Pilots who fly indoors by live video want a ducted micro quadcopter that can hit walls, furniture and people without doing harm or ending the session. We sell it online under our own brand, ready to fly but without cells. It must survive the parcel network, and customers must be able to replace a broken motor at home without soldering, because a returned craft costs more than it earns.

It sells for about 95 US dollars, so it may cost 40 to make, packed. We plan 50,000 a year. The maker has an assembly hall, moulding, machining and sheet-metal shops and an electronics line. It buys in motors, radio modules, cable sets, fasteners, printing and packaging.

Pilots already own goggles for analogue 5.8 GHz video, 2.4 GHz transmitters and single lithium-polymer cells. Two cells are used in series. Each is 60 mm long, 10.5 to 11 mm wide and 6.5 mm thick, weighs 7.5 g, holds 300 mAh and ends in a PH 2.0 plug.

| Target | Value |
|---|---|
| Class | 75 mm between diagonal motors |
| Supply | two cells in series, 7.6 V nominal, 8.7 V full |
| Flight time | 0.06 h (3.6 min) at 30 W mean |
| Mass without cells | 30 g at most |
| Outline without trailing leads | 110 x 110 mm at most |
| Height without aerial | 55 mm at most |
| Lasting thrust | 3 times flying weight |
| Video transmitter | 25 mW at most |
| Fall onto a hard floor | 2 m, nothing broken but propellers |
| Cell change | by hand, no tools |
| Motor change | one small screwdriver, no soldering |
| Use | indoors, 5 to 35 °C |
| Cost to make | 40 US dollars |

# The design

**What the brief turns into**

1. *Flying weight.* I aim for 26 g without cells. With 15 g of cells the craft weighs 41 g, so each rotor carries 0.1 N in hover and 0.3 N at the thrust target.
2. *Energy.* The cells hold 0.3 Ah x 7.6 V = 2.28 Wh. Using 80 % of that at 30 W gives 0.061 h. There is little to spare, so every gram counts even below the 30 g limit.
3. *Crash.* A 2 m fall brings 0.041 x 9.81 x 2 = 0.8 J. The structure should bend and spring back.

**Fitting cells between four rotors**

4. *Rotor size.* Motors 75 mm apart on the diagonal stand on a 53.0 mm square. A 40 mm propeller fits in a duct that flares from 42.6 to 44 mm inside, with about 1.9 mm of air at the tips. The ducts bring the outline to 98.6 mm.
5. *Cells on edge, underneath.* Laid flat, the pair is 22 mm wide and covers 4.5 mm of each propeller disc, since the discs begin 26.5 - 20 = 6.5 mm from the centre plane. On edge the pair is 13 mm wide and ends where the discs begin. It slides in from the rear against a stop at x = -29, which leaves the cells' middle 1 mm aft of centre.
6. *Camera above the board.* Ahead of the board and level with it, the 14 mm wide camera boards don't fit between the front propellers, which leave 13 mm. Above the board, a canopy covers the camera and the craft is 46.1 mm high, which the 55 mm limit allows.

**One frame that bends**

7. *One moulding or a carbon cross.* A cross of 1.5 mm carbon plate with 8 mm arms weighs about 2 x 75 x 8 x 1.5 x 0.0016 = 2.9 g. Four separate guard rings add about 2.7 g, and the cradle and fasteners are still missing. A single PP moulding with ducts, motor seats, posts and cradle is estimated at 5.7 g with its cell pad. It also saves parts and joints, which the cost aim needs. PC would be tough too, but is a third denser.
8. *Ducts and struts.* The bands are about 0.8 mm thick and 7.3 mm high. Six struts of 1.7 x 1 mm carry each motor cup. A tab on each rim stands 3.4 mm up, as a skid for when the craft lies on its back. Toward the middle the bands are up to 1.4 mm thick and cut down to z = 18.3, so the board at z = 19.2 clears them by 0.9 mm.
9. *Cradle without slides.* Two hoops carry the cells from below, and a rung between them presses from above through a silicone pad. Seen from above, hoops and rung don't overlap, so a plain two-plate mould forms them. The pad reaches 1.1 mm into the space of an 11 mm cell and 0.6 mm into that of a 10.5 mm cell, so both are gripped.

**Rotors: torque needed and torque available**

10. *Motor.* I choose a bought 0802 brushless outrunner of 16,000 rpm/V, driving the propeller directly. Its parts weigh about 1.75 g. A motor of twice that mass would take the craft to 25.8 + 7 = 32.8 g, over the limit.
11. *Torque.* Hover is estimated at 20,000 rpm, and the lasting torque of 2 mN m is reached at 41,000. Torque and thrust both go with speed squared, so hover takes 2 x (20/41)² = 0.48 mN m and three times the weight takes 1.4. At 0.6 mN m an ampere, that is 2.4 A of the rated 3.3 A. The 3 mN m peak comes at about 50,000 rpm.
12. *Bearings and structure.* Two bronze bushes guide the 1 mm shaft. A washer and clip under the lower bush stop the thrust from lifting the rotor out. Even at full speed the lift is 0.1 x (50/20)² = 0.6 N, spread over six struts, so crashes size the frame.
13. *Propeller.* The blades thin from 0.75 mm at mid span to 0.62 at the tip. Our moulders fill PA6 from 0.6 mm but ABS only from 0.9, so PA6 gives the lighter blade. Four crush ribs in the hub grip the shaft, without glue or screw.

**Electronics, camera and wires**

14. *One board.* A separate speed-controller board would add 30 x 30 x 1 mm of FR4, about 1.7 g, plus connectors and cost. One board carries the flight controller and all four speed controllers. Turned by 45 degrees, it puts its corners between the ducts, on four silicone grommets that shield the gyroscope from motor vibration. It has no heat sink; the rotors draw air across it.
15. *Motor plugs.* Four three-pin sockets face down at the side corners, so a motor comes off with three screws and a plug.
16. *Camera clip.* The bought camera with its 25 mW transmitter snaps into a clip on three of the posts, looking 25 degrees up so that the pilot sees ahead in nose-down flight. Fixed in the canopy, it would hang on its five wires whenever the canopy is off.
17. *Leads.* Each motor's three leads run inward between the struts and under a lug on the duct. The 1.6 mm battery leads pass over the rear rib and through a notch in the rear bridge. Five wires go to the camera and three to the receiver. The aerial's collar stops under the canopy roof, so a pull doesn't reach the plug.

**How each piece is made**

- Frame: PP, injection moulded, two plates, no slides.
- Canopy: PP, injection moulded, with three slides for the two rows of vents and the lens opening. A thermoformed shell would need every opening trimmed and its screw bosses added, 50,000 times a year.
- Camera clip: PP, injection moulded, one slide behind the leaning plate.
- Propellers: PA6, injection moulded, one mould for each hand.
- Cell pad and grommets: silicone, compression moulded.
- Board: FR4, parts on both sides.
- Bought: motors, camera unit, aerial, receiver with its foam pad, plugs, sockets, chips, twelve M1.4 x 3 screws and four 1.4 x 6 tapping screws.

**Putting it together, and taking it apart**

1. Pull the cell pad's stems through the rung.
2. Seat the motors and drive their screws from below.
3. Solder the board's sockets and leads, push the grommets into its corners and stick on the receiver.
4. Lower the board over the posts and plug in the motors from below.
5. Fit the camera clip with its front screw, snap in the camera and connect harness and aerial.
6. Feed the aerial up through the roof, lower the canopy, slide it back over the lens and drive three screws.
7. Check the motors' directions, then press on the propellers with each motor backed from below, so that the struts carry nothing.

The set-up USB socket faces down above the cells and is reached with the cells out.

**Verdict on each target**

- Class: met, 75 mm.
- Supply: two cells in series, 7.6 V nominal, as wired. The motor bridges, converter and smaller chips aren't in the model yet; the bridges and converter must suit the full 8.7 V.
- Flight time: to be tested; 3.6 min follows if the mean draw is 30 W.
- Mass: 25.8 of 30 g as drawn; the board's missing parts must be added before it counts as met.
- Outline: met, 98.6 x 98.6 mm.
- Height: met, 46.1 mm. The flexible aerial rises to about 57.
- Thrust: to be tested with the throttle capped for the plugs; the estimate needs 1.4 of 2 mN m. Its 2.4 A a motor overloads the motor plugs.
- Video transmitter: met, 25 mW.
- Fall: to be tested. A duct that bends more than 1.9 mm touches the blades, so propellers are spares.
- Cell change: met. Each cell slides out against a pad pressing about 7 N, and the plugs pull apart.
- Motor change: to be tested. Three screws and a plug hold the motor, but moving its propeller to the new shaft takes a pull estimated at 40 N. If hands can't, spare motors must come with propellers fitted.
- Temperature: to be tested. PP loses toughness toward freezing, so 5 °C is the case to try for falls, and 35 °C for motor and board heat.
- Cost: not costed. The one-piece frame, its mould without slides, the single board and the bought camera unit serve it.
- People: not shown. The ducts guard the blades only from the side; a guard above and below must be worked out.
- Parcel: not shown. The packaging is still to be designed, then drop-tested with the craft inside.

Still open: the PH plugs run above their 2 A catalogue rating even at the mean 30 / 7.6 = 3.9 A, and the motor plugs run above theirs in hard flight. Uncapped bursts are estimated at 21 A from the cells. Hot plugs beside lithium cells can burn someone. A throttle cap isn't in the design yet, and can't cure the PH plugs, as hover alone takes 4 A: their maker must rate them for it, or the buyer accept cells with a stronger plug. Neither is settled yet. The motor plugs must change to a type rated for at least 2.4 A. The cap's setting is still to be found: before release, a test on full cells must show that both kinds of plug bear it without overheating. The cap may cost thrust, so the thrust test is flown with it. There is no fuse, since one could only cut the power in the air. There is no current sensing either; the controller stops a held rotor when it sees no induced voltage.

design.py (build123d, millimetres) builds the pieces and their assembly, and ends with product, the parts list, where each made piece names the folder of its shop programs. Its other words: bodies: what moves as one, the first standing still; joins: how the copies of a body hold; joints: a tree, each at 0 in the pose drawn; cables: drawn only; order: each copy with the way it comes from, and how far; show: about six seconds of the product at work; yearly: how many are made in a year; spec: the ratings, loads, sizes and flows of such a product; drives: what moves each axis; balances: it walks, flies, swims or balances. Part 1 of 2:

FILE: design.py
"""Ducted 75 mm 2S micro FPV quadcopter. The nose points to -x; z = 0 is the underside of the battery cradle."""

import functools
import math

from build123d import *


# Layout
WHEELBASE = 75
ARM = WHEELBASE / 2 / math.sqrt(2)
BOARD_HOLES = 25.5  # square of the board's four notches
POST_CIRCLE = BOARD_HOLES / math.sqrt(2)
DRAFT, LEAST_DRAFT = 1, 0.7
# rotor: its bearing from the middle, its hand (1 is anticlockwise from above), the bearing of one blade
ROTORS = {"front left": (225, -1, 86), "rear left": (315, 1, 32), "rear right": (45, -1, 55), "front right": (135, 1, 88)}

# Frame
DUCT_FOOT, DUCT_TOP, DUCT_LIP = 14.2, 21.5, 0.8
BORE_FOOT, BORE_TOP, DUCT_WALL = 21.3, 22, 0.75  # radii: the band flares upward
LOW_TOP, LOW_ARC, LOW_WIDE, LOW_RAMP, LOW_WALL = 18.3, 78.5, 25, 2, 1.4  # the band is cut down where it passes the board
LOW_FLAT = 0.25  # and flattened, so that the motor sockets float with the board
TAB_HIGH, TAB_FOOT, TAB_TOP = 3.4, 10, 6.4
LUG_DROP, LUG_ROOT, LUG_TIP = 2.2, 3.6, 1.6
BRIDGE_AT, BRIDGE_WALL, BRIDGE_RIM, BRIDGE_SINK = 27.1, 0.9, 1.1, 0.1
STRUT_WIDE, STRUT_THICK, STRUT_FORK, STRUT_SPREAD = 1.7, 1, 4.2, 22.5
SEAT_FOOT, SEAT_R, SEAT_HIGH, SEAT_WALL, SEAT_GAP, SEAT_HOLE = 8.6, 6, 3.2, 0.8, 4, 3
STRUT_BEND, STRUT_KNEE = 7, 18.5  # radii between which a strut bows up
SEAT_TOP = SEAT_FOOT + STRUT_THICK
RIB_WIDE, RIB_LONG, RIB_TOP, BOSS_D, BOSS_CORE, BOSS_CORE_DEEP = 1.3, 13, 17.5, 5.2, 2.8, 1.8
POST_D, POST_TOP, PILOT_D, PILOT_DEEP = 2.9, 22.5, 1.15, 5.6
SPIGOT, SPIGOT_SOCKET = 0.5, 2.9  # each post's tip enters a socket in the camera clip or the canopy
BAR_X, BAR_WIDE, BAR_HIGH, BAR_TIE = 9.5, 1.3, 1.6, 3  # under the board, mostly
LEAD_D, LEAD_NOTCH, LEAD_FLOOR = 1.6, 6.6, RIB_TOP - 1  # the battery leads leave above the cells, over the rear rib and through the rear bridge

# Cradle for two 60 x 11 x 6.5 cells, on edge and side by side, which are pushed in from the rear
CELL_HIGH, CELL_ROOM, CRADLE_WALL, CRADLE_FLOOR, CRADLE_LEAN = 11, 13.6, 1, 1.3, 2.5
CELL_ROOM_TOP = CELL_ROOM + 2 * (DUCT_FOOT - CRADLE_FLOOR) * math.tan(math.radians(CRADLE_LEAN))
HOOP_X, HOOP_WIDE, HOOP_RAMP, LEAD_IN = 6.2, 3, 0.6, 25  # hoops, runners and pad lead a cell's nose in at this angle
RUNNER_Y, RUNNER_WIDE, RUNNER_FOOT, RUNNER_END = 5.4, 1, DUCT_FOOT - 1, 20.7  # runners guide the cells and keep them 1 off the USB socket
STOP_X, STOP_THICK, STOP_FOOT, STOP_TOP, STOP_WIDE, STOP_HORN = 29, (1.2, 1.9), 9.9, 16.5, (4, 6), 1.7  # at the stop the cells lie within 1 of the middle
GRIP_LONG, GRIP_WIDE, GRIP_CREST, GRIP_SQUEEZE = 10, 3.6, 1.4, 1.1  # a silicone wedge presses each cell onto the hoops with about 7 N
GRIP_BAR, GRIP_BAR_RIB, GRIP_STEM, GRIP_HEAD = 6, 0.9, 2.4, (3.4, 1.2)

# Outrunner 0802, heights from its mounting face
MOTOR_CIRCLE, MOTOR_THREAD, MOTOR_PITCH, MOTOR_CLEAR = 6.6, 1.4, 0.3, 1.6  # three M1.4 holes on a 6.6 circle
BASE_HIGH, BASE_D, BASE_LUG, BASE_RECESS = 2.4, 5.6, 2.5, 0.6
TUBE_D, TUBE_TOP, BUSH_D, BUSH_LONG, BUSH_PLAY = 2.8, 6.2, 2, 1.5, 0.03
STATOR_D, STATOR_HIGH, STATOR_Z, YOKE_D, TEETH, TOOTH_WIDE, SHOE_THICK, SLOT_MOUTH = 8, 2, 3.6, 3.7, 9, 0.9, 0.35, 0.6
COIL_FROM, COIL_TO, COIL_THICK = 2.3, 3.5, (0.18, 0.55)
BELL_D, BELL_WALL, BELL_FOOT, BELL_TOP = 10.5, 0.35, 2.9, 6.8
CAP_THICK, NECK_D, NECK_TOP, CAP_VENT, CAP_VENTS, CAP_VENT_CIRCLE = 0.8, 2.8, 8.5, 2, 6, 6
MAGNETS, MAGNET_ARC, MAGNET_HIGH, AIR_GAP = 12, 21, 2.2, 0.15
SHAFT_D, SHAFT_FOOT, SHAFT_TOP, GROOVE_D = 1, -0.3, 13.6, 0.7
WASHER_D, WASHER_THICK, CLIP_D, CLIP_THICK, END_PLAY = 2, 0.2, 2, 0.2, 0.05
WASHER_Z = BASE_RECESS - END_PLAY - WASHER_THICK

# Screws
MOTOR_SCREW_LONG, MOTOR_SCREW_HEAD = 3, (2.5, 0.8)
POST_SCREW_D, POST_SCREW_LONG, POST_SCREW_HEAD, POST_SCREW_CLEAR = 1.4, 6, (2.7, 1.15), 1.6

# Propeller, heights from the hub's underside
PROP_D, BLADES = 40, 4
HUB_R, HUB_SHOULDER, HUB_HIGH, HUB_WALL = 4.8, 4.9, 7.3, 0.9
HUB_BOSS, HUB_BORE, HUB_BORE_DEEP, HUB_MOUTH = 3.1, 1.15, 5.6, 1.5
CRUSH_RIBS, CRUSH, CRUSH_SIDE = 4, 0.1, 0.4  # the shaft flattens the crests of V ribs in the bore, which stand 0.1 tight
HUB_RIB, HUB_RIB_TURN = 0.9, -10  # a rib behind each blade's root ties the skirt to the boss
ROOT_GAP = 48  # the bearing of the gap between two roots
BLADE_TAIL, TRAILING_BEVEL, ROOT_FILLET = 0.38, 0.7, 0.5  # the section thins toward its tail, and is bevelled there to a sharp edge
# station along the blade, leading edge (y, z), trailing edge (y, z), camber, thickness
BLADE = [
    (3, (2.3, 4.4), (-2.5, 1.2), 0.2, 1.2),
    (6.2, (4.8, 4.6), (-2.6, 0.8), 0.35, 0.95),
    (10.8, (5, 4.1), (-2.5, 0.95), 0.35, 0.75),
    (15.4, (4, 3.35), (-2.4, 1.3), 0.25, 0.66),
    (math.sqrt((PROP_D / 2) ** 2 - 2.3**2), (2, 2.9), (-2.3, 1.85), 0.1, 0.62),  # the thinnest tip that fills
]

# Canopy
SHELL, RIM = 0.8, POST_TOP - SPIGOT
# share of the length at which a body is widest, and its waterlines: z, front x, rear x, half width, fullness in front and behind (2 is an ellipse)
HULL = 0.43, [
    (18, -21.6, 29.1, 9.7, 2.4, 2.1),
    (22, -21.5, 28.7, 9.6, 2.4, 2.1),
    (26, -21.2, 27.9, 9.5, 2.4, 2.2),
    (30, -20.7, 25.6, 9.3, 2.4, 2.4),
    (34, -19.9, 21.6, 9, 2.4, 2.7),
    (38, -18.8, 16.3, 8.6, 2.4, 3),
    (41, -17.5, 11.3, 8, 2.4, 3.2),
    (43.4, -15.6, 6.1, 7, 2.4, 3.1),
    (45, -12.8, 1.2, 5.2, 2.3, 2.7),
    (45.8, -10, -2.4, 3.1, 2.1, 2.2),
    (46.1, -7.9, -4.6, 1.4, 2, 2),
]
SADDLE = 0.55, [  # the two feet, one body across the hull
    (17, -12.6, 10.2, 22.3, 1.7, 1.9),
    (22, -11.4, 9.4, 21.9, 1.7, 1.9),
    (24.5, -9.4, 8.6, 21.3, 1.75, 1.9),
    (27, -6.4, 7.6, 19.8, 1.85, 1.9),
    (28.6, -3.4, 6.6, 17.3, 2, 2),
    (29.5, -0.8, 5.2, 13.5, 2, 2),
    (29.8, 0.8, 3.8, 8, 2, 2),
]
SADDLE_BLEND, FOOT_TIP = 2, 21.2  # each foot ends in a flat
SHOULDER_R, SHOULDER = 2.6, [(-7, 4.7, 41.9), (-2, 5, 41.9), (3, 5.1, 41), (9, 4.8, 38.8), (15, 4, 35.7), (21, 2.6, 31.2)]  # a low ridge above the vents: the middles of its sections
CHIN_PROUD, CHIN_TOP = 0.25, 30.7  # the chin runs up to the eye as a raised strip
CHIN_FOOT, CHIN_WIDE, CHIN_BACK = 20.2, 6, -19.5
WELL_D, WELL_FLOOR, WELL_MOUTH, FOOT_HOLLOW = 4, 1, 27.6, 18.6
SCALLOP_TOP, SCALLOP_R, SCALLOP_AFT, SCALLOP_IN = 30.2, 4.3, 0.8, 2
VENT_WIDE, VENT_FIRST, VENT_PITCH = 1.6, -4.1, 5.15
VENTS = [(28.4, 42.2), (29.8, 41.8), (30.6, 40.8)]  # foot and top of each
EYE_WIDE, EYE_HIGH, EYE_Z = 9.8, 12.2, 34.7
ROOF_SLOT, ROOF_SLOT_WIDE = (0.8, 24), (5.8, 3.6)
ROOF_HOLE, ROOF_HOLE_D = (-2.3, 4.5), 2.4  # the antenna's sleeve passes through
FUNNEL_D, FUNNEL_FOOT, FUNNEL_HIGH = 3.4, 42.4, 0.9  # leads the antenna in from below and seats its collar
DIMPLE_AT, DIMPLE_WAY, DIMPLE_R, DIMPLE_LONG = (-9.4, 10.3, 43.3), (10, 0.2, 3), 3.5, 18

# Camera unit: z runs aft along the sight line from the lens's face, y is up
CAMERA_TILT, LENS_AT = 25, (-20.2, 0, 35.7)
LENS_D, LENS_HEAD, LENS_THREAD, GLASS_D, BEZEL_D = 9.2, 3.4, 7, 5.4, 7.4  # M7 barrel
HOLDER_D, HOLDER_FROM, HOLDER_SQUARE, HOLDER_SHOULDER, HOLDER_TO, COLLAR_D, HOLDER_GROOVE = 8.4, 6.5, 10.4, 9, 11, 9.6, 1.45
CAMERA_BOARD, CAMERA_BOARD_THICK, STACK_GAP = (14, 12.5), 0.8, 2.5
RADIO_Z = HOLDER_TO + CAMERA_BOARD_THICK + STACK_GAP
RADIO_BACK = RADIO_Z + CAMERA_BOARD_THICK
SHIELD, SHIELD_AT, ANTENNA_AT = (10, 6, 1.3), (0, -2.4), (4.5, 3.2)
ANTENNA_SOCKET, ANTENNA_PLUG, ANTENNA_CRIMP = (2, 1.25), (2.6, 2.4), (1.8, 3)  # U.FL
HARNESS_PLUG, HARNESS_AT, HARNESS_PITCH = (7, 2.8, 3.6), (-2, 3.9), 1
DIPOLE_AT, DIPOLE_HEADING, DIPOLE_DROP = (18, 8, 56), 22, 17
DIPOLE_SLEEVE, DIPOLE_TIP, DIPOLE_SHRINK = (2.2, 12.5), (1.1, 12.5), 3  # diameter and length of each quarter wave at 5.8 GHz; shrink tube runs on past the feed
COAX_D, COAX_COLLAR = 1.5, (3, 2)  # a pull on the antenna ends at the collar, under the roof
CAMERA = Plane(LENS_AT, x_dir=(0, 1, 0), z_dir=(math.cos(math.radians(CAMERA_TILT)), 0, -math.sin(math.radians(CAMERA_TILT))))

# Camera clip
CLIP_PLATE, CLIP_TOP, CLIP_WIDE, CLIP_BARB, CLIP_FOOT, CLIP_NOSE, CLIP_CHEEK = 1.3, 3, 12.6, 0.3, 1.8, 2.1, 1.7
LEG_WIDE, LEG_ROOT, LEG_BEND, LEG_EYE, LEG_GUSSET = 3, (-16, 4.9), (-7, 5.7), 4.4, 3  # two legs reach under the canopy's feet
CLIP_PINCH, CLIP_PLAY = 0.08, 0.1  # the fork stays sprung on the holder; the cheeks stand clear of it

# Flight controller, in its own axes, which point to the two right-hand motors
BOARD_SIDE, BOARD_THICK, BOARD_Z, BOARD_TURN, BOARD_TIP = 30, 1, 19.2, 45, 18.6
GROMMET_D, GROMMET_WAIST, GROMMET_BORE, GROMMET_EDGE = 5.2, 4, 2.7, 0.5
GROMMET_SQUEEZE = 0.35  # at each end: it is drawn free, and the post's screw shortens it by 13 %
GROMMET_Z, GROMMET_HIGH = RIB_TOP - GROMMET_SQUEEZE, RIM - RIB_TOP + 2 * GROMMET_SQUEEZE
BOARD = Location((0, 0, BOARD_Z), (0, 0, BOARD_TURN))
SOCKET, SOCKET_WALL, SOCKET_DEEP, SOCKET_PITCH, SOCKET_PIN, SOCKET_HOLE = (5.5, 3.2, 4.2), 0.55, 3, 1.25, 0.32, 0.5  # PicoBlade, three pins at 1.25
SOCKET_OUT, SOCKET_ALONG, SOCKET_OFFSET, SOCKET_KEY, PLUG_PROUD = 12.3, 5, 0.45, 1.2, 1.4  # the body lies outboard of its pins
SOCKETS = {"front left": (-SOCKET_OUT, -SOCKET_ALONG, 90), "rear left": (-SOCKET_ALONG, -SOCKET_OUT, 180),
           "rear right": (SOCKET_OUT, SOCKET_ALONG, 270), "front right": (SOCKET_ALONG, SOCKET_OUT, 0)}
BATTERY_HOLE, BATTERY_PADS = 1.7, {"plus": (4.1, -13.1), "minus": (13.1, -4.1)}
USB_AT, USB_TURN = (8.9, -8.9), 45  # upright micro-B socket under the rear corner
USB_MOUTH, USB_HIGH, USB_DEEP, USB_SHELL, USB_TONGUE = (6.9, 1.85), 5, 3.5, 0.3, (5, 0.6)  # USB 2.0 micro-B
USB_SLOTS = [(-2.8, 1.075, 1.2), (2.8, 1.075, 1.2), (0, -1.075, 1.6)]  # x, y and length of the slots for its legs
WIRE_STEP = 0.9  # solder pads for thin wires lie in rows across the fore and aft diagonal
CAMERA_PADS = [(6.6 + k * WIRE_STEP, -6.6 + k * WIRE_STEP) for k in range(-2, 3)]
RECEIVER_PADS = [(-9.9 + k * WIRE_STEP, 9.9 + k * WIRE_STEP) for k in range(-1, 2)]
PROCESSOR = (7, 7, 0.6)
PAD_THICK, RECEIVER, RECEIVER_CHIP = 1.5, (11, 10, 0.8), (4, 4, 0.9)
PAD_Z = BOARD_THICK + PROCESSOR[2]
RECEIVER_Z = BOARD_Z + PAD_Z + PAD_THICK

# Battery plugs: JST PH, two pins at 2.0 mm
PH, PH_WALL, PH_DEEP, PH_PITCH, PH_PIN, PH_BOOT = (5.9, 4.5, 6), 0.5, 4.4, 2, 0.5, (4.6, 2.6, 4.5)
PH_STEP, PH_RIB = (1.2, 0.25), (0.7, 3.4, 2.6)  # a step across the housing, and a rib between the wires
PH_PLACES = [((52, 17.2, 15.5), 45, 10), ((53.2, -8.4, 15.5), -17, 35)]  # back of the housing, heading, roll

UP = (Align.CENTER, Align.CENTER, Align.MIN)
DOWN = (Align.CENTER, Align.CENTER, Align.MAX)
FAR = 60


def lean(high, angle=DRAFT):
    return high * math.tan(math.radians(angle))


def at_ducts():
    """Each duct's axis, with x pointing away from the middle."""
    return PolarLocations(WHEELBASE / 2, 4, start_angle=45)


def at_posts():
    return PolarLocations(POST_CIRCLE, 4)


def turned(points, arc=360, start=0):
    """A polygon of (radius, z) turned about z."""
    with BuildPart() as body:
        with BuildSketch(Plane.XZ.rotated((0, 0, start))):
            Polygon(*points, align=None)
        revolve(axis=Axis.Z, revolution_arc=arc)
    return body.part


def ramp(high):
    """The length of a lead-in."""
    return high / math.tan(math.radians(LEAD_IN))


def mirrored(points):
    """A polygon from its right half."""
    return [*points, *[(-a, b) for a, b in reversed(points)]]


# ---------------------------------------------------------------- frame


def strut():
    """One strut along x from its fork: level, bowed up, and level again where it meets the band."""
    spread = math.radians(STRUT_SPREAD)
    bend, knee, end = (math.sqrt(r**2 - (STRUT_FORK * math.sin(spread)) ** 2) - STRUT_FORK * math.cos(spread) for r in (STRUT_BEND, STRUT_KNEE, BORE_FOOT + DUCT_WALL * 0.6))
    level = DUCT_FOOT - STRUT_THICK / 2
    top_knee = (knee - STRUT_THICK / 2, level + STRUT_THICK)
    with BuildPart() as bar:
        with BuildSketch(Plane.XZ):
            with BuildLine():
                Polyline((bend, SEAT_TOP), (0, SEAT_TOP), (0, SEAT_FOOT), (bend, SEAT_FOOT))
                TangentArc((bend, SEAT_FOOT), (knee, level), tangent=(1, 0))
                Polyline((knee, level), (end, level), (end, top_knee[1]), top_knee)
                TangentArc((bend, SEAT_TOP), top_knee, tangent=(1, 0))
            make_face()
        extrude(amount=STRUT_WIDE / 2, both=True)
    return bar.part


def motor_seat():
    """The motor's cup, on three forked struts."""
    with BuildPart() as seat:
        with PolarLocations(STRUT_FORK, 3, start_angle=180):
            for side in (-1, 1):
                add(strut(), rotation=(0, 0, side * STRUT_SPREAD))
        top, inner, slope = SEAT_FOOT + SEAT_HIGH, SEAT_R - SEAT_WALL, lean(SEAT_HIGH)
        add(turned([(SEAT_HOLE / 2, SEAT_FOOT), (SEAT_R + slope, SEAT_FOOT), (SEAT_R, top), (inner, top), (inner - slope, SEAT_TOP), (SEAT_HOLE / 2, SEAT_TOP)]))
        with Locations((-SEAT_R, 0, SEAT_TOP + 0.2)):  # the leads' way out
            Box(3, SEAT_GAP, SEAT_HIGH, align=UP, mode=Mode.SUBTRACT)
        with PolarLocations(MOTOR_CIRCLE / 2, 3):
            Cylinder(MOTOR_CLEAR / 2, SEAT_TOP + 1, align=UP, mode=Mode.SUBTRACT)
    return seat.part


def band_piece(foot_r, outline, way):
    """A piece of the band's wall, cut to an outline that is seen along the duct's x."""
    low, high = min(z for _, z in outline), max(z for _, z in outline)
    wide, narrow = (foot_r, foot_r + DUCT_WALL), (foot_r + lean(high - low, LEAST_DRAFT), foot_r + DUCT_WALL - lean(high - low, LEAST_DRAFT))
    below, above = (wide, narrow) if way > 0 else (narrow, wide)
    with BuildPart() as piece:
        add(turned([(below[0], low), (below[1], low), (above[1], high), (above[0], high)]))
        with BuildSketch(Plane.YZ) as face:
            Polygon(*mirrored(outline), align=None)
            fillet(face.vertices().group_by(Axis.Y)[-1 if way > 0 else 0], 0.7)
        extrude(amount=FAR, dir=(way, 0, 0), mode=Mode.INTERSECT)
    return piece.part


def make_frame():
    lip, outer_foot, outer_top = DUCT_TOP - DUCT_LIP, BORE_FOOT + DUCT_WALL, BORE_TOP + DUCT_WALL
    gap_foot, gap_top, low_r = ARM - outer_foot + BRIDGE_SINK, ARM - outer_top + BRIDGE_SINK, BORE_FOOT + LOW_WALL
    with BuildPart() as frame:
        # ducts, thicker toward the middle, and the bridges between them
        with at_ducts():
            add(turned([(0, DUCT_FOOT), (outer_foot, DUCT_FOOT), (outer_top + lean(DUCT_LIP), lip), (outer_top, DUCT_TOP), (0, DUCT_TOP)]))
            add(turned([(BORE_FOOT - 1, DUCT_FOOT), (low_r, DUCT_FOOT), (low_r - lean(DUCT_TOP - DUCT_FOOT, LEAST_DRAFT), DUCT_TOP), (BORE_FOOT - 1, DUCT_TOP)], LOW_ARC, 180 - LOW_ARC / 2))
            with Locations((LOW_FLAT - low_r, 0, DUCT_FOOT)):
                Box(1, LOW_WIDE / 2, DUCT_TOP, align=(Align.MAX, Align.CENTER, Align.CENTER), rotation=(0, LEAST_DRAFT, 0), mode=Mode.SUBTRACT)
        with PolarLocations(BRIDGE_AT, 4):
            add(turned([(gap_foot, DUCT_FOOT), (gap_foot + BRIDGE_WALL, DUCT_FOOT), (gap_top + BRIDGE_RIM, DUCT_TOP), (gap_top, DUCT_TOP), (gap_top, lip)], 180, 90))
        add(lead_notch(), mode=Mode.SUBTRACT)
        # a boss between each two ducts, tied to them and to their bridge
        for place, rib_top in zip(POSTS, (RIB_TOP, RIB_TOP, LEAD_FLOOR, RIB_TOP)):
            with Locations(place):
                add(post(BRIDGE_AT - gap_foot - BRIDGE_WALL / 2 - POST_CIRCLE, rib_top))
        add(cradle())
        add(cell_stop(BRIDGE_AT - gap_top))
        with at_ducts():
            add(turned([(0, DUCT_FOOT), (BORE_FOOT, DUCT_FOOT), (BORE_TOP, DUCT_TOP), (0, DUCT_TOP)]), mode=Mode.SUBTRACT)
            add(band_notch(), mode=Mode.SUBTRACT)
            add(motor_seat())
            add(band_piece(BORE_TOP, [(TAB_FOOT / 2, DUCT_TOP), (TAB_TOP / 2, DUCT_TOP + TAB_HIGH)], 1))  # a skid for when it lies on its back
            add(band_piece(BORE_FOOT + 0.2, [(LUG_TIP / 2, DUCT_FOOT - LUG_DROP), (LUG_ROOT / 2, DUCT_FOOT)], -1))  # the motor's leads pass under this lug
        with at_posts():
            add(turned([(0, POST_TOP - PILOT_DEEP), (PILOT_D / 2 - lean(PILOT_DEEP, LEAST_DRAFT), POST_TOP - PILOT_DEEP), (PILOT_D / 2, POST_TOP - 0.3), (PILOT_D / 2 + 0.2, POST_TOP), (0, POST_TOP)]), mode=Mode.SUBTRACT)
            with Locations((0, 0, DUCT_FOOT)):
                Cone(BOSS_CORE / 2, BOSS_CORE / 2 - 0.2, BOSS_CORE_DEEP, align=UP, mode=Mode.SUBTRACT)
    return frame.part


def post(spine, rib_top):
    """A post on its boss, with a rib across to both ducts and one outward to the bridge."""
    high = RIB_TOP - DUCT_FOOT
    section = mirrored([(RIB_WIDE / 2, DUCT_FOOT), (RIB_WIDE / 2 - lean(high), rib_top)])
    with BuildPart() as body:
        add(turned([(0, DUCT_FOOT), (BOSS_D / 2 + lean(high), DUCT_FOOT), (BOSS_D / 2, RIB_TOP), (POST_D / 2, RIB_TOP), (POST_D / 2 - lean(POST_TOP - RIB_TOP, LEAST_DRAFT), POST_TOP), (0, POST_TOP)], start=180))
        with BuildSketch(Plane.XZ):
            Polygon(*section, align=None)
        extrude(amount=RIB_LONG / 2, both=True)
        with BuildSketch(Plane.YZ):
            Polygon(*section, align=None)
        extrude(amount=spine, dir=(1, 0, 0))
    return body.part


def band_notch():
    with BuildPart() as notch:
        with BuildSketch(Plane.YZ.offset(-BORE_FOOT / 2)):
            Polygon(*mirrored([(LOW_WIDE / 2, LOW_TOP), (LOW_WIDE / 2 + 2 * LOW_RAMP, 2 * DUCT_TOP - LOW_TOP)]), align=None)
        extrude(amount=FAR, dir=(-1, 0, 0))
        Cylinder(BORE_FOOT + LOW_WALL + 1.5, FAR, mode=Mode.INTERSECT)
    return notch.part


def lead_notch():
    """The battery leads' way through the rear bridge."""
    with BuildPart() as notch:
        with BuildSketch(Plane.YZ.offset(POST_CIRCLE + BOSS_D / 2)) as section:
            Polygon(*mirrored([(LEAD_NOTCH / 2, LEAD_FLOOR), (LEAD_NOTCH / 2 + lean(POST_TOP - LEAD_FLOOR, 3), POST_TOP)]), align=None)
            fillet(section.vertices().group_by(Axis.Y)[0], LEAD_D / 2)
        extrude(amount=BRIDGE_AT - POST_CIRCLE - BOSS_D / 2, dir=(1, 0, 0))
    return notch.part


def hoop_room():
    """The room in one hoop, whose floor is ramped toward the rear."""
    rear = HOOP_WIDE / 2
    with BuildPart() as room:
        with BuildSketch(Plane.YZ):
            Polygon(*mirrored([(CELL_ROOM / 2 - lean(CRADLE_FLOOR, CRADLE_LEAN), 0), (CELL_ROOM_TOP / 2, DUCT_FOOT)]), align=None)
        extrude(amount=HOOP_WIDE, both=True)
        with BuildSketch(Plane.XZ):
            Polygon((-HOOP_WIDE, 0), (HOOP_WIDE, 0), (HOOP_WIDE, CRADLE_FLOOR - HOOP_RAMP), (rear, CRADLE_FLOOR - HOOP_RAMP), (rear - ramp(HOOP_RAMP), CRADLE_FLOOR), (-HOOP_WIDE, CRADLE_FLOOR), align=None)
        extrude(amount=CELL_ROOM, both=True, mode=Mode.SUBTRACT)
    return room.part


def hoop():
    with BuildPart() as strap:
        with BuildSketch():
            Rectangle(HOOP_WIDE, CELL_ROOM + 2 * CRADLE_WALL)
        with BuildSketch(Plane.XY.offset(DUCT_FOOT)):
            Rectangle(HOOP_WIDE + 2 * lean(DUCT_FOOT), CELL_ROOM_TOP + 2 * BAR_WIDE)
        loft()
        add(hoop_room(), mode=Mode.SUBTRACT)
    return strap.part


def runner():
    """From a cross bar to a duct, ramped at both ends."""
    start, run, top = BAR_X - BAR_WIDE / 2, ramp(DUCT_FOOT - RUNNER_FOOT), DUCT_FOOT + BAR_HIGH
    with BuildPart() as rib:
        with BuildSketch(Plane.XZ):
            Polygon((start, top), (start, DUCT_FOOT), (start + run, RUNNER_FOOT), (RUNNER_END - run, RUNNER_FOOT), (RUNNER_END, DUCT_FOOT), (RUNNER_END, top), align=None)
        extrude(amount=RUNNER_WIDE / 2, both=True)
        fillet(rib.edges().filter_by(Axis.X).group_by(Axis.Z)[0], 0.3)
    return rib.part


def at_stems():
    return GridLocations(0, CELL_ROOM / 2, 1, 2)


def cradle():
    """Two hoops under a ladder, whose corners are tied to the ducts and whose middle rung carries the pad."""
    rail = (CELL_ROOM_TOP + BAR_WIDE) / 2
    with BuildPart() as tray:
        with BuildSketch(Plane.XY.offset(DUCT_FOOT)):
            Rectangle(2 * BAR_X + BAR_WIDE, 2 * rail + BAR_WIDE)
            Rectangle(2 * BAR_X - BAR_WIDE, CELL_ROOM_TOP, mode=Mode.SUBTRACT)
            for x, y in ((1, 1), (-1, 1), (-1, -1), (1, -1)):
                with Locations((x * BAR_X, y * rail)):
                    Rectangle(BAR_TIE, BAR_WIDE * math.sqrt(2), rotation=math.degrees(math.atan2(y, x)), align=(Align.MIN, Align.CENTER))
            Rectangle(GRIP_BAR, 2 * rail)
            with at_stems():
                Circle(GRIP_STEM / 2, mode=Mode.SUBTRACT)
        extrude(amount=BAR_HIGH)
        with Locations((0, 0, DUCT_FOOT + BAR_HIGH)), GridLocations(GRIP_BAR - GRIP_BAR_RIB, 0, 2, 1):
            Box(GRIP_BAR_RIB, 2 * rail, GRIP_BAR_RIB, align=UP)
        with GridLocations(2 * HOOP_X, 0, 2, 1):
            add(hoop())
        with GridLocations(0, 2 * RUNNER_Y, 1, 2), PolarLocations(0, 2):
            add(runner())
    return tray.part


def cell_stop(root):
    """The front spine runs on through the bridge, whose lip is at root, and holds a tab across both cells' noses."""
    lip, end = DUCT_TOP - DUCT_LIP, STOP_X + STOP_THICK[0] / 2
    start = POST_CIRCLE + BOSS_CORE / 2 + 0.4
    with BuildPart() as stop:
        with BuildSketch(Plane.XZ.rotated((0, 0, 180))):
            Polygon((start, DUCT_FOOT), (start + ramp(DUCT_FOOT - RUNNER_FOOT), RUNNER_FOOT), (end, RUNNER_FOOT), (end, STOP_TOP), (root + 0.5, STOP_TOP), (root + 0.1, lip),
                    (root - 1, lip), (root - 1, DUCT_FOOT), align=None)
        extrude(amount=STOP_HORN / 2, both=True)
        for z, thick, wide in ((STOP_FOOT, STOP_THICK[0], STOP_WIDE[0]), (DUCT_FOOT, STOP_THICK[1], STOP_WIDE[1]), (STOP_TOP, STOP_THICK[0], STOP_HORN)):
            with BuildSketch(Plane((-STOP_X - lean(abs(DUCT_FOOT - z)), 0, z))):
                Rectangle(thick, wide, align=(Align.MAX, Align.CENTER))
        loft(ruled=True)
    return stop.part


def make_cell_pad():
    """A shallow wedge for each cell, on one back under the middle rung; the heads of its two stems are pulled through."""
    high, (head, head_high) = DUCT_FOOT - CRADLE_FLOOR - CELL_HIGH + GRIP_SQUEEZE, GRIP_HEAD
    back = high - lean((GRIP_LONG - GRIP_CREST) / 2, LEAD_IN)
    with BuildPart() as pad:
        with BuildSketch(Plane.XZ.offset(-CELL_ROOM / 4), Plane.XZ.offset(CELL_ROOM / 4)):
            Polygon(*mirrored([(GRIP_CREST / 2, -high), (GRIP_LONG / 2, -back), (GRIP_LONG / 2, 0)]), align=None)
        extrude(amount=GRIP_WIDE / 2, both=True)
        Box(GRIP_BAR, CELL_ROOM / 2, back, align=DOWN)
        with at_stems():
            add(turned([(0, 0), (GRIP_STEM / 2, 0), (GRIP_STEM / 2, BAR_HIGH), (head / 2, BAR_HIGH), (head / 2, BAR_HIGH + 0.3), (GRIP_STEM / 2 - 0.3, BAR_HIGH + head_high), (0, BAR_HIGH + head_high)]))
    return pad.part


# ---------------------------------------------------------------- propellers


def blade_point(station, share, side=0):
    """(y, z) at a share of the chord: on the camber line, or on the upper (1) or lower (-1) face of the aerofoil, a NACA four-digit section."""
    _, lead, trail, camber, thick = station
    chord = Vector(trail) - Vector(lead)
    up = Vector(chord.Y, -chord.X).normalized()
    fullness = 2.969 * math.sqrt(share) - 1.26 * share - 3.516 * share**2 + 2.843 * share**3 - 1.036 * share**4
    half = ((thick - 0.3 * BLADE_TAIL) * fullness + BLADE_TAIL * share) / 2
    point = Vector(lead) + chord * share + up * (4 * camber * share * (1 - share) + side * half)
    return point.X, point.Y


def blade():
    with BuildPart() as one:
        for station in BLADE:
            shares = [(k / 8) ** 2 * (1 - TRAILING_BEVEL / math.dist(station[1], station[2])) for k in range(1, 9)]
            upper, lower = ([blade_point(station, share, side) for share in shares] for side in (1, -1))
            with BuildSketch(Plane.YZ.offset(station[0])):
                with BuildLine():
                    Spline(*reversed(upper), station[1], *lower)
                    Polyline(lower[-1], station[2], upper[-1])
                make_face()
        loft()
    return one.part


def hub(wall=0):
    """The domed hub, or with a wall the hollow in it."""
    foot, shoulder = HUB_R - wall, HUB_R - wall - lean(HUB_SHOULDER)
    with BuildPart() as dome:
        with BuildSketch(Plane.XZ):
            with BuildLine():
                Polyline((0, HUB_HIGH - wall), (0, 0), (foot, 0), (shoulder, HUB_SHOULDER))
                Bezier((shoulder, HUB_SHOULDER), (shoulder - 0.05, (HUB_SHOULDER + HUB_HIGH - wall) / 2), (shoulder / 2, HUB_HIGH - wall), (0, HUB_HIGH - wall))
            make_face()
        revolve(axis=Axis.Z)
        if wall:
            Cone(HUB_BOSS / 2, HUB_BOSS / 2 + lean(HUB_HIGH), HUB_HIGH, align=UP, mode=Mode.SUBTRACT)
            for k in range(BLADES // 2):
                with BuildSketch(Plane.YZ.rotated((0, 0, HUB_RIB_TURN + k * 360 / BLADES))):
                    Polygon(*mirrored([(HUB_RIB / 2, 0), (HUB_RIB / 2 + lean(HUB_HIGH, LEAST_DRAFT), HUB_HIGH)]), align=None)
                extrude(amount=HUB_R, both=True, mode=Mode.SUBTRACT)
    return dome.part


def blade_on_hub():
    """One blade, blended into its share of the hub."""
    with BuildPart() as share:
        add(hub(), rotation=(0, 0, 180))
        add(blade())
        root = share.edges().filter_by(GeomType.BSPLINE).filter_by(lambda edge: edge.bounding_box().min.X > 0 and edge.bounding_box().max.X < HUB_R + 0.1)
        fillet(root, ROOT_FILLET)
        add(turned([(0, -1), (PROP_D, -1), (PROP_D, HUB_HIGH + 1), (0, HUB_HIGH + 1)], 360 / BLADES, ROOT_GAP - 360 / BLADES), mode=Mode.INTERSECT)
    return share.part


@functools.cache
def make_propeller_ccw():
    with BuildPart() as propeller:
        with PolarLocations(0, BLADES):
            add(blade_on_hub())
        add(hub(HUB_WALL), mode=Mode.SUBTRACT)
        with BuildSketch():
            Circle(HUB_BORE / 2)
            with PolarLocations((SHAFT_D - CRUSH) / 2 + CRUSH_SIDE / math.sqrt(2), CRUSH_RIBS):
                Rectangle(CRUSH_SIDE, CRUSH_SIDE, rotation=45, mode=Mode.SUBTRACT)
        extrude(amount=HUB_BORE_DEEP, mode=Mode.SUBTRACT)
        Cone(HUB_MOUTH / 2, SHAFT_D / 2 - CRUSH, 0.6, align=UP, mode=Mode.SUBTRACT)
    return propeller.part


def make_propeller_cw():
    with BuildPart() as propeller:
        add(make_propeller_ccw())
        mirror(about=Plane.XZ, mode=Mode.REPLACE)
    return propeller.part


# ---------------------------------------------------------------- canopy


def waterline(row, widest, count=32):
    """Points round one waterline, from the tail; it is widest at that share of its length."""
    z, front, rear, half, full_front, full_rear = row
    middle, points = front + widest * (rear - front), []
    for k in range(count):
        c, s = math.cos(math.tau * k / count), math.sin(math.tau * k / count)
        long, full = (rear - middle, full_rear) if c > 0 else (middle - front, full_front)
        out = (abs(c) ** full + abs(s) ** full) ** (-1 / full)
        points.append(Vector(middle + long * out * c, half * out * s, z))
    return points


def skin(shape, wall=0):
    """A smooth body through waterlines, or the one that lies a wall further in."""
    widest, rows = shape
    grid, wires = [waterline(row, widest) for row in rows], []
    for i, ring in enumerate(grid):
        points = []
        for k, point in enumerate(ring):
            along = ring[(k + 1) % len(ring)] - ring[k - 1]
            rise = (grid[i + 1][k] - point).normalized() + (point - grid[i - 1][k]).normalized() if 0 < i < len(grid) - 1 else Vector(0, 0, 1)
            points.append(point - wall * (along.cross(rise).normalized() if i < len(grid) - 1 else Vector(0, 0, 1)))
        wires.append(Wire([Edge.make_spline(points, periodic=True, parameters=list(range(len(points) + 1)))]))
    return Solid.make_loft(wires)


@functools.cache
def canopy_outside():
    """Hull and feet, blended, down past the rim."""
    with BuildPart() as body:
        add(skin(HULL))
        add(skin(SADDLE))
        with Locations((0, 0, CHIN_FOOT - 1)):
            Box(2 * FAR, 2 * FAR, FAR, align=UP, mode=Mode.INTERSECT)
        seams = [e for e in body.edges() if abs(e.center().Y) > 5 and e.bounding_box().size.Z > 1]
        fillet(seams, SADDLE_BLEND)
        with BuildSketch(Plane.YZ):
            Polygon(*mirrored([(FOOT_TIP + lean(RIM), 0), (FOOT_TIP - lean(FAR - RIM), FAR)]), align=None)
        extrude(amount=FAR, both=True, mode=Mode.INTERSECT)
        for side in (-1, 1):
            for x, y, z in SHOULDER:
                with BuildSketch(Plane((x, side * y, z), x_dir=(0, -side, 0), z_dir=(1, 0, 0))):
                    Circle(SHOULDER_R)
            loft()
        add(chin_strip())
    return body.part


def chin_strip():
    with BuildPart() as strip:
        with BuildSketch(Plane.YZ.offset(CHIN_BACK + 1.5)):
            Polygon(*mirrored([(CHIN_WIDE / 2 + 0.8, CHIN_FOOT - 0.5), (CHIN_WIDE / 2 + 0.4, CHIN_TOP)]), align=None)
        extrude(amount=FAR, dir=(-1, 0, 0))
        add(skin(HULL, -CHIN_PROUD), mode=Mode.INTERSECT)
    return strip.part


def side_wells(wall=0):
    """The screw well in each foot, which opens into a scallop for the driver, or with a wall the boss round it."""
    floor, r = RIM + CLIP_PLATE + (0 if wall else WELL_FLOOR), WELL_D / 2 + wall
    with BuildPart() as pair:
        for side in (-1, 1):
            with BuildSketch(Plane((0, side * POST_CIRCLE, floor))):
                Circle(r - lean(WELL_MOUTH - floor))
            with BuildSketch(Plane((0, side * POST_CIRCLE, WELL_MOUTH - wall / 2))):
                Circle(r)
            with BuildSketch(Plane((SCALLOP_AFT, side * (POST_CIRCLE - SCALLOP_IN), SCALLOP_TOP - wall / 2))):
                Circle(SCALLOP_R + wall)
            loft(ruled=True)
    return pair.part


@functools.cache
def canopy_room():
    """The hollow under the shell; the tips of the feet stay full, but for a seat for the clip's eye."""
    with BuildPart() as room:
        add(skin(SADDLE, SHELL))
        with BuildSketch(Plane.YZ):
            Polygon(*mirrored([(FOOT_HOLLOW + lean(RIM), 0), (FOOT_HOLLOW - lean(RIM), 2 * RIM)]), align=None)
        extrude(amount=FAR, both=True, mode=Mode.INTERSECT)
        with Locations((0, 0, RIM + CLIP_PLATE)), GridLocations(0, 2 * POST_CIRCLE, 1, 2):
            Cone(LEG_EYE / 2 + 0.2, LEG_EYE / 2 + 0.1, 2 * CLIP_PLATE, align=DOWN)
        add(side_wells(SHELL + 0.1), mode=Mode.SUBTRACT)
        add(skin(HULL, SHELL))
        with Locations((ROOF_HOLE[0], 0, FUNNEL_FOOT)), GridLocations(0, 2 * ROOF_HOLE[1], 1, 2):
            Cone(FUNNEL_D / 2 + SHELL, FUNNEL_D / 2 + SHELL + lean(4), 4, align=UP, mode=Mode.SUBTRACT)
            Cone(FUNNEL_D / 2, ROOF_HOLE_D / 2, FUNNEL_HIGH, align=UP)
    return room.part


def spigot_socket():
    r = SPIGOT_SOCKET / 2
    return turned([(0, 0), (r + 0.15, 0), (r, 0.15), (r, SPIGOT), (0, SPIGOT)])


@functools.cache
def tail_boss():
    """The tube that hangs from the roof onto the rear post."""
    with BuildPart() as boss:
        with Locations((POST_CIRCLE, 0, RIM)):
            Cone(WELL_D / 2 + SHELL, WELL_D / 2 + SHELL + lean(RIM), RIM, align=UP)
        add(skin(HULL, SHELL / 2), mode=Mode.INTERSECT)
        with Locations((POST_CIRCLE, 0, RIM)):
            add(spigot_socket(), mode=Mode.SUBTRACT)
    return boss.part


def wells():
    """The three screw wells with their holes."""
    floor, r = POST_TOP + WELL_FLOOR, WELL_D / 2
    with BuildPart() as cut:
        add(side_wells())
        with Locations((POST_CIRCLE, 0, floor)):
            Cone(r - 0.1, r - 0.1 + lean(RIM), RIM, align=UP)
        with Locations(*[post * Pos(0, 0, seat) for post, seat in zip(POSTS[1:], SCREW_SEATS[1:])]):
            Cylinder(POST_SCREW_CLEAR / 2, WELL_FLOOR, align=DOWN)
    return cut.part


def roof_openings():
    """The long slot and the two antenna holes."""
    with BuildPart() as cut:
        with BuildSketch(Plane.XY.offset(RIM + 3)) as plan:
            Polygon(*[(x, side * wide / 2) for side in (-1, 1) for x, wide in list(zip(ROOF_SLOT, ROOF_SLOT_WIDE))[::-side]], align=None)
            fillet(plan.vertices(), 1.2)
            with Locations(ROOF_HOLE, (ROOF_HOLE[0], -ROOF_HOLE[1])):
                Circle(ROOF_HOLE_D / 2)
        extrude(amount=FAR / 2)
    return cut.part


def vents(side):
    with BuildPart() as cut:
        with BuildSketch(Plane.XZ.offset(-side * 3)):
            for k, (foot, top) in enumerate(VENTS):
                with Locations((VENT_FIRST + k * VENT_PITCH, (foot + top) / 2)):
                    RectangleRounded(VENT_WIDE, top - foot, 0.5)
        extrude(amount=FAR / 2, dir=(0, side, 0))
    return cut.part


def lens_opening():
    with BuildPart() as cut:
        with BuildSketch(Plane.YZ.offset(-12)):
            with Locations((0, EYE_Z)):
                SlotOverall(EYE_HIGH, EYE_WIDE, rotation=90)
        extrude(amount=FAR / 2, dir=(-1, 0, 0))
    return cut.part


def dimples():
    """A shallow scoop in each cheek."""
    with BuildPart() as cut:
        with BuildSketch(Plane(DIMPLE_AT, x_dir=DIMPLE_WAY, z_dir=Vector(DIMPLE_WAY).cross(Axis.Y.direction))):
            with BuildLine():
                arc = EllipticalCenterArc((0, 0), DIMPLE_LONG / 2, DIMPLE_R, start_angle=0, arc_size=180)
                Line(arc @ 0, arc @ 1)
            make_face()
        revolve(axis=Axis(DIMPLE_AT, DIMPLE_WAY))
        mirror(about=Plane.XZ)
    return cut.part


def under_rim():
    """All that lies below the rim and the chin."""
    with BuildPart() as cut:
        with Locations((0, 0, RIM)):
            Box(2 * FAR, 2 * FAR, FAR, align=DOWN)
        with BuildSketch(Plane.XY.offset(CHIN_FOOT)):
            with Locations((CHIN_BACK, 0)):
                Rectangle(6, CHIN_WIDE, align=(Align.MAX, Align.CENTER))
        extrude(amount=RIM - CHIN_FOOT + 1, taper=-15, mode=Mode.SUBTRACT)
    return cut.part


def make_canopy():
    with BuildPart() as canopy:
        add(canopy_outside())
        for cut in (canopy_room(), under_rim(), roof_openings(), vents(1), vents(-1), lens_opening(), dimples()):
            add(cut, mode=Mode.SUBTRACT)
        add(tail_boss())
        add(wells(), mode=Mode.SUBTRACT)
    return canopy.part


# ---------------------------------------------------------------- camera clip


def on_camera(back, up):
    """(x, z) of a point so far behind the lens's face and above the sight line."""
    point = CAMERA.from_local_coords((0, up, back))
    return point.X, point.Z


def clip_outline():
    """The clip from the side: its front from the foot up, and its back from the top down, under the camera's boards and onto the legs."""
    face, low = HOLDER_SHOULDER - CLIP_PLATE, -HOLDER_SQUARE / 2 - 1
    knee, nose, under = on_camera(face, low), -POST_CIRCLE - CLIP_NOSE - 1, on_camera(HOLDER_SHOULDER + CLIP_CHEEK, -CAMERA_BOARD[1] / 2 - 0.5)
    front = [(nose, RIM), (nose, RIM + CLIP_FOOT), (knee[0] - 0.1, RIM + CLIP_FOOT), knee, on_camera(face, CLIP_TOP)]
    back = [on_camera(HOLDER_SHOULDER, CLIP_TOP), on_camera(HOLDER_SHOULDER + CLIP_CHEEK, -2), under, (under[0] + LEG_GUSSET, RIM + CLIP_PLATE)]
    return front, back


def clip_pocket():
    """The room between the cheeks."""
    front, back = clip_outline()
    top, heel, aft = back[0], (front[3][0] + CLIP_PLATE, RIM + CLIP_PLATE), back[-1][0]
    corner, half = on_camera(HOLDER_SHOULDER, -HOLDER_SQUARE / 2 - 0.3), HOLDER_SQUARE / 2 + CLIP_PLAY
    with BuildPart() as pocket:
        with BuildSketch(Plane.XZ):
            Polygon(top, corner, heel, (aft, heel[1]), (aft, top[1]), align=None)
        extrude(amount=CLIP_WIDE, both=True)
        with BuildSketch():
            Polygon((heel[0], -half), (0, -half - lean(-heel[0], LEAST_DRAFT)), (0, half + lean(-heel[0], LEAST_DRAFT)), (heel[0], half), align=None)
        extrude(amount=FAR, mode=Mode.INTERSECT)
    return pocket.part


def clip_legs(heel):
    with BuildPart() as legs:
        with BuildSketch(Plane.XY.offset(RIM)):
            for start, end in ((Vector(LEG_ROOT), Vector(LEG_BEND)), (Vector(LEG_BEND), Vector(0, POST_CIRCLE))):
                with Locations((start + end) / 2):
                    SlotCenterToCenter((end - start).length, LEG_WIDE, rotation=math.degrees(math.atan2((end - start).Y, (end - start).X)))
            with Locations((0, POST_CIRCLE)):
                Circle(LEG_EYE / 2)
            split(bisect_by=Plane.YZ.offset(heel))
            mirror(about=Plane.XZ)
        extrude(amount=CLIP_PLATE)
    return legs.part


def make_camera_clip():
    """Stands on the front post and both side posts; its fork snaps round the lens holder, whose square base sits between two cheeks."""
    front, back = clip_outline()
    heel, slope = front[3][0] + CLIP_PLATE, lean(FAR / 4)
    seat = (HOLDER_D - CLIP_PINCH) / 2
    mouth = seat - CLIP_BARB
    barb = math.sqrt(seat**2 - mouth**2)
    with BuildPart() as clip:
        with BuildSketch(Plane.XZ):
            Polygon(*front, *back, (heel, RIM + CLIP_PLATE), (heel, RIM), align=None)
        extrude(amount=CLIP_WIDE, both=True)
        with BuildSketch(Plane.YZ):
            Polygon(*mirrored([(CLIP_WIDE / 2, RIM), (CLIP_WIDE / 2 - slope, RIM + FAR / 4)]), align=None)
        extrude(amount=FAR, both=True, mode=Mode.INTERSECT)
        with BuildSketch() as plan:
            Polygon(*[(x, side * y) for side in (-1, 1) for x, y in [(-POST_CIRCLE - CLIP_NOSE, 1.5), (heel, CLIP_WIDE / 2 + 0.2), (0, CLIP_WIDE / 2 + 0.2)][::-side]], align=None)
            fillet(plan.vertices().group_by(Axis.X)[0], 2)
        extrude(amount=FAR, mode=Mode.INTERSECT)
        with BuildSketch(CAMERA.offset(HOLDER_FROM)):
            with Locations(Rot(0, 0, 90)):
                Circle(seat)
            Polygon(*mirrored([(mouth, 0), (mouth, barb + 0.3), (mouth + 0.6, CLIP_TOP + 0.2)]), align=None)
        extrude(amount=HOLDER_SHOULDER - HOLDER_FROM, mode=Mode.SUBTRACT)
        add(clip_pocket(), mode=Mode.SUBTRACT)
        add(clip_legs(heel))
        with Locations(*[post * Pos(0, 0, RIM) for post in (POSTS[0], POSTS[1], POSTS[3])]):
            add(spigot_socket(), mode=Mode.SUBTRACT)
            Cylinder(POST_SCREW_CLEAR / 2, CLIP_FOOT, align=UP, mode=Mode.SUBTRACT)
    return clip.part


# ---------------------------------------------------------------- flight controller


def socket_holes(name):
    x, y, turn = SOCKETS[name]
    return [(x + k * SOCKET_PITCH * math.cos(math.radians(turn)), y + k * SOCKET_PITCH * math.sin(math.radians(turn))) for k in (-1, 0, 1)]


def board_outline():
    with BuildSketch() as outline:
        Rectangle(BOARD_SIDE, BOARD_SIDE)
        Rectangle(2 * BOARD_TIP, 2 * BOARD_TIP, rotation=45, mode=Mode.INTERSECT)
        with GridLocations(BOARD_HOLES, BOARD_HOLES, 2, 2):
            Circle(GROMMET_WAIST / 2, mode=Mode.SUBTRACT)
    return outline.sketch


def make_flight_controller():
    with BuildPart() as board:
        extrude(board_outline(), amount=BOARD_THICK)
        with Locations(*[hole for name in SOCKETS for hole in socket_holes(name)]):
            Hole(SOCKET_HOLE / 2)
        with Locations(*BATTERY_PADS.values()):
            Hole(BATTERY_HOLE / 2)
        with BuildSketch(Location((*USB_AT, 0), (0, 0, USB_TURN))):
            for x, y, long in USB_SLOTS:
                with Locations((x, y)):
                    SlotOverall(long, 0.5)
        extrude(amount=BOARD_THICK, mode=Mode.SUBTRACT)
    return board.part


def make_grommet():
    """Soft mount: the board sits in its groove."""
    high, groove, bore, outer, waist = GROMMET_HIGH, BOARD_Z - GROMMET_Z, GROMMET_BORE / 2, GROMMET_D / 2, GROMMET_WAIST / 2
    with BuildPart() as grommet:
        with BuildSketch(Plane.XZ) as section:
            Polygon((bore, 0), (outer, 0), (outer, groove), (waist, groove), (waist, groove + BOARD_THICK), (outer, groove + BOARD_THICK), (outer, high), (bore, high), align=None)
            rim = section.vertices().group_by(Axis.X)[-1].sort_by(Axis.Y)
            fillet([rim[0], rim[-1]], GROMMET_EDGE)
        revolve(axis=Axis.Z)
    return grommet.part


def make_processor():
    with BuildPart() as chip:
        Box(*PROCESSOR, align=UP)
    return chip.part


def make_foam_pad():
    with BuildPart() as pad:
        Box(*PROCESSOR[:2], PAD_THICK, align=UP)
    return pad.part


def make_receiver():
    with BuildPart() as receiver:
        with BuildSketch():
            RectangleRounded(*RECEIVER[:2], 0.8)
        extrude(amount=RECEIVER[2])
        with Locations((1.5, 2, RECEIVER[2])):  # radio chip
            Box(*RECEIVER_CHIP, align=UP)
        with Locations((-1, -2.6, RECEIVER[2])):  # controller
            Box(3, 3, 0.8, align=UP)
        with Locations((-2.2, 2.6, RECEIVER[2])):  # crystal
            Box(1.6, 2, 0.5, align=UP)
    return receiver.part


def make_motor_socket():
    """Hangs under the board, with a slot for the plug's key."""
    long, wide, high = SOCKET
    with BuildPart() as socket:
        with Locations((0, SOCKET_OFFSET)):
            Box(*SOCKET, align=DOWN)
        with Locations((0, SOCKET_OFFSET, -high)):
            Box(long - 2 * SOCKET_WALL, wide - 2 * SOCKET_WALL, SOCKET_DEEP, align=UP, mode=Mode.SUBTRACT)
            Box(SOCKET_KEY + 0.1, wide, SOCKET_DEEP, align=(Align.CENTER, Align.MIN, Align.MIN), mode=Mode.SUBTRACT)
        with Locations((0, 0, 0.6 - high)), GridLocations(SOCKET_PITCH, 0, 3, 1):
            Cylinder(SOCKET_PIN / 2, high + BOARD_THICK - 0.3, align=UP)
    return socket.part


def make_usb_socket():
    """Hangs under the board and opens downward; its shell's three legs stand in the slots."""
    half, thick = USB_MOUTH[0] / 2, USB_MOUTH[1] / 2
    with BuildPart() as socket:
        with BuildSketch() as mouth:
            Polygon(*mirrored([(half - 0.75, -thick), (half, 0.75 - thick), (half, thick)]), align=None)
            offset(amount=USB_SHELL)
        extrude(amount=-USB_HIGH)
        with BuildSketch(Plane.XY.offset(-USB_HIGH)):
            offset(mouth.sketch, amount=-USB_SHELL)
            with Locations((0, 0.3)):
                Rectangle(*USB_TONGUE, mode=Mode.SUBTRACT)
        extrude(amount=USB_DEEP, mode=Mode.SUBTRACT)
        for x, y, long in USB_SLOTS:
            with Locations((x, y)):
                Box(long - 0.5, USB_SHELL, BOARD_THICK, align=UP)
    return socket.part

def make_motor_plug():
    """In the socket's axes."""
    long, wide, high = SOCKET
    with BuildPart() as plug:
        with Locations((0, SOCKET_OFFSET, SOCKET_DEEP - high)):
            Box(long - 2 * SOCKET_WALL, wide - 2 * SOCKET_WALL, SOCKET_DEEP + PLUG_PROUD, align=DOWN)
            Box(SOCKET_KEY, wide / 2, SOCKET_DEEP, align=(Align.CENTER, Align.MIN, Align.MAX))
        with GridLocations(SOCKET_PITCH, 0, 3, 1):
            Cylinder(SOCKET_PIN / 2, high, align=DOWN, mode=Mode.SUBTRACT)
        with Locations((0, SOCKET_OFFSET, -high - PLUG_PROUD)):  # grip
            Box(long - 0.4, wide - 2 * SOCKET_WALL, 0.6, align=UP)
    return plug.part


def make_battery_plug():
    """Opens toward +x; the soldered wires leave a boot at its back."""
    wide, high, long = PH
    ahead = (Align.MIN, Align.CENTER, Align.CENTER)
    with BuildPart() as plug:
        Box(long, wide, high, align=ahead)
        with Locations((long - PH_DEEP, 0, 0)):
            Box(PH_DEEP, wide - 2 * PH_WALL, high - 2 * PH_WALL, align=ahead, mode=Mode.SUBTRACT)
        with Locations((long - 2.8, 0, high / 2)):  # key slot and latch windows
            Box(2.8, 1.1, 1.5, align=ahead, mode=Mode.SUBTRACT)
            with Locations((0.2, -1.8, 0), (0.2, 1.8, 0)):
                Box(0.8, 0.8, 1.5, align=ahead, mode=Mode.SUBTRACT)
        with GridLocations(0, PH_PITCH, 1, 2):
            Box(long - 1, PH_PIN, PH_PIN, align=ahead)
        with BuildSketch(Plane.YZ):
            SlotOverall(*PH_BOOT[:2])
        extrude(amount=-PH_BOOT[2], taper=3)
        Box(PH_RIB[2], *PH_RIB[:2], align=(Align.MAX, Align.CENTER, Align.CENTER))
        with Locations((0, 0, high / 2), (0, 0, -high / 2)):
            Box(PH_STEP[0], wide, 2 * PH_STEP[1], align=ahead, mode=Mode.SUBTRACT)
    return plug.part


# ---------------------------------------------------------------- camera unit


def make_lens_barrel():
    r, bezel = LENS_D / 2, BEZEL_D / 2
    return turned([(bezel, 0), (r - 0.4, 0), (r, 0.4), (r, LENS_HEAD), (LENS_THREAD / 2, LENS_HEAD), (LENS_THREAD / 2, HOLDER_SHOULDER + 0.5),
                   (1.5, HOLDER_SHOULDER + 0.5), (GLASS_D / 2 - 0.5, 1.6), (GLASS_D / 2, 1.6), (GLASS_D / 2, 0.9), (bezel, 0.9)])


def make_lens_bezel():
    return turned([(BEZEL_D / 2, 0.1), (BEZEL_D / 2, 0.9), (GLASS_D / 2, 0.9), (GLASS_D / 2, 0.6), (BEZEL_D / 2 - 0.4, 0.1)])


def make_lens_glass():
    r = GLASS_D / 2
    with BuildPart() as glass:
        with BuildSketch(Plane.XZ):
            with BuildLine():
                Polyline((r, 0.7), (r, 1.6), (0, 1.6), (0, -0.1))
                TangentArc((0, -0.1), (r, 0.7), tangent=(1, 0))
            make_face()
        revolve(axis=Axis.Z)
    return glass.part


def make_lens_holder():
    collar = HOLDER_SHOULDER - HOLDER_GROOVE
    with BuildPart() as holder:
        add(turned([(0, HOLDER_FROM), (COLLAR_D / 2, HOLDER_FROM), (COLLAR_D / 2, collar), (HOLDER_D / 2, collar), (HOLDER_D / 2, HOLDER_SHOULDER), (0, HOLDER_SHOULDER)]))
        with Locations((0, 0, HOLDER_SHOULDER)):
            Box(HOLDER_SQUARE, HOLDER_SQUARE, HOLDER_TO - HOLDER_SHOULDER, align=UP)
        Cylinder(LENS_THREAD / 2, HOLDER_TO, align=UP, mode=Mode.SUBTRACT)
    return holder.part


def camera_board(z):
    with BuildPart() as board:
        with BuildSketch(Plane.XY.offset(z)):
            RectangleRounded(*CAMERA_BOARD, 1)
        extrude(amount=CAMERA_BOARD_THICK)
    return board.part


def make_sensor_board():
    with BuildPart() as board:
        add(camera_board(HOLDER_TO))
        with Locations((0, 0, HOLDER_TO)):  # image sensor
            Box(4.6, 4.2, 0.7, align=DOWN)
        with Locations((0, 0, HOLDER_TO + CAMERA_BOARD_THICK)):
            Box(5, 5, 0.8, align=UP)  # video processor
            with GridLocations(CAMERA_BOARD[0] - 2.4, 0, 2, 1):  # headers to the radio board
                Box(1.6, 5, STACK_GAP, align=UP)
    return board.part


def make_radio_board():
    with BuildPart() as board:
        add(camera_board(RADIO_Z))
        with Locations((0, 0, RADIO_Z)):  # synthesiser
            Box(6, 6, 0.9, align=DOWN)
        with Locations((*ANTENNA_AT, RADIO_BACK)):
            Cylinder(ANTENNA_SOCKET[0] / 2, ANTENNA_SOCKET[1], align=UP)
    return board.part


def make_radio_shield():
    with BuildPart() as can:
        with Locations((*SHIELD_AT, RADIO_BACK)):
            Box(*SHIELD, align=UP)
            Box(SHIELD[0] - 0.4, SHIELD[1] - 0.4, SHIELD[2] - 0.2, align=UP, mode=Mode.SUBTRACT)
    return can.part


def make_harness_plug():
    """Five-pin plug in its socket."""
    wide, high, long = HARNESS_PLUG
    with BuildPart() as plug:
        with Locations((*HARNESS_AT, RADIO_BACK)):
            Box(wide, high, long - 1, align=UP)
            Box(wide - 1, high - 0.9, long, align=UP)
    return plug.part


def make_antenna():
    """Sleeve dipole on the end of its coaxial lead, along z."""
    (sleeve, sleeve_long), (tip, tip_long) = DIPOLE_SLEEVE, DIPOLE_TIP
    shrunk, end = sleeve_long + DIPOLE_SHRINK, sleeve_long + tip_long
    return turned([(0, 0), (COAX_D / 2, 0), (sleeve / 2, 1), (sleeve / 2, shrunk - 1), (tip / 2, shrunk + 1.5), (tip / 2, end), (0, end)])


def make_antenna_plug():
    """In the camera's axes; the lead leaves upward."""
    (across, high), (crimp, long) = ANTENNA_PLUG, ANTENNA_CRIMP
    with BuildPart() as plug:
        with Locations((*ANTENNA_AT, RADIO_BACK + high)):
            Cylinder(across / 2, high - 0.4, align=DOWN)
            Box(crimp, long, crimp, align=(Align.CENTER, Align.MIN, Align.MAX))
        with Locations((*ANTENNA_AT, RADIO_BACK)):
            Cylinder(ANTENNA_SOCKET[0] / 2, ANTENNA_SOCKET[1], align=UP, mode=Mode.SUBTRACT)
    return plug.part


def make_antenna_collar():
    return ring(COAX_D, COAX_COLLAR[0], -COAX_COLLAR[1], 0)


# ---------------------------------------------------------------- motor


def ring(bore, outside, low, high):
    return turned([(bore / 2, low), (outside / 2, low), (outside / 2, high), (bore / 2, high)])


def make_motor_base():
    with BuildPart() as base:
        with BuildSketch():
            Circle(BASE_D / 2)
            with PolarLocations(MOTOR_CIRCLE / 4, 3):
                SlotCenterToCenter(MOTOR_CIRCLE / 2, BASE_LUG)
        extrude(amount=BASE_HIGH)
        Cylinder(YOKE_D / 2, STATOR_Z, align=UP)
        Cylinder(TUBE_D / 2, TUBE_TOP, align=UP)
        Hole(BUSH_D / 2)
        Cylinder(WASHER_D / 2 + 0.3, BASE_RECESS, align=UP, mode=Mode.SUBTRACT)
        with PolarLocations(MOTOR_CIRCLE / 2, 3):
            Hole(MOTOR_THREAD / 2)
    return base.part


def make_motor_stator():
    """Ten 0.2 mm laminations as one stack"""
    with BuildPart() as stator:
        with BuildSketch(Plane.XY.offset(STATOR_Z)):
            Circle(STATOR_D / 2)
            Circle(STATOR_D / 2 - SHOE_THICK, mode=Mode.SUBTRACT)
            with PolarLocations(STATOR_D / 2, TEETH, start_angle=180 / TEETH):
                Rectangle(4 * SHOE_THICK, SLOT_MOUTH, mode=Mode.SUBTRACT)
            with PolarLocations(0, TEETH):
                Rectangle(STATOR_D / 2 - SHOE_THICK / 2, TOOTH_WIDE, align=(Align.MIN, Align.CENTER))
            Circle(YOKE_D / 2)
            Circle(TUBE_D / 2, mode=Mode.SUBTRACT)
        extrude(amount=STATOR_HIGH)
    return stator.part


def make_motor_coil():
    with BuildPart() as coil:
        for x, thick in zip((COIL_FROM, COIL_TO), COIL_THICK):
            with BuildSketch(Plane.YZ.offset(x)):
                with Locations((0, STATOR_Z + STATOR_HIGH / 2)):
                    RectangleRounded(TOOTH_WIDE + 2 * thick, STATOR_HIGH + 2 * thick, thick)
        loft()
        with Locations((0, 0, STATOR_Z)):
            Box(STATOR_D, TOOTH_WIDE, STATOR_HIGH, align=UP, mode=Mode.SUBTRACT)
    return coil.part
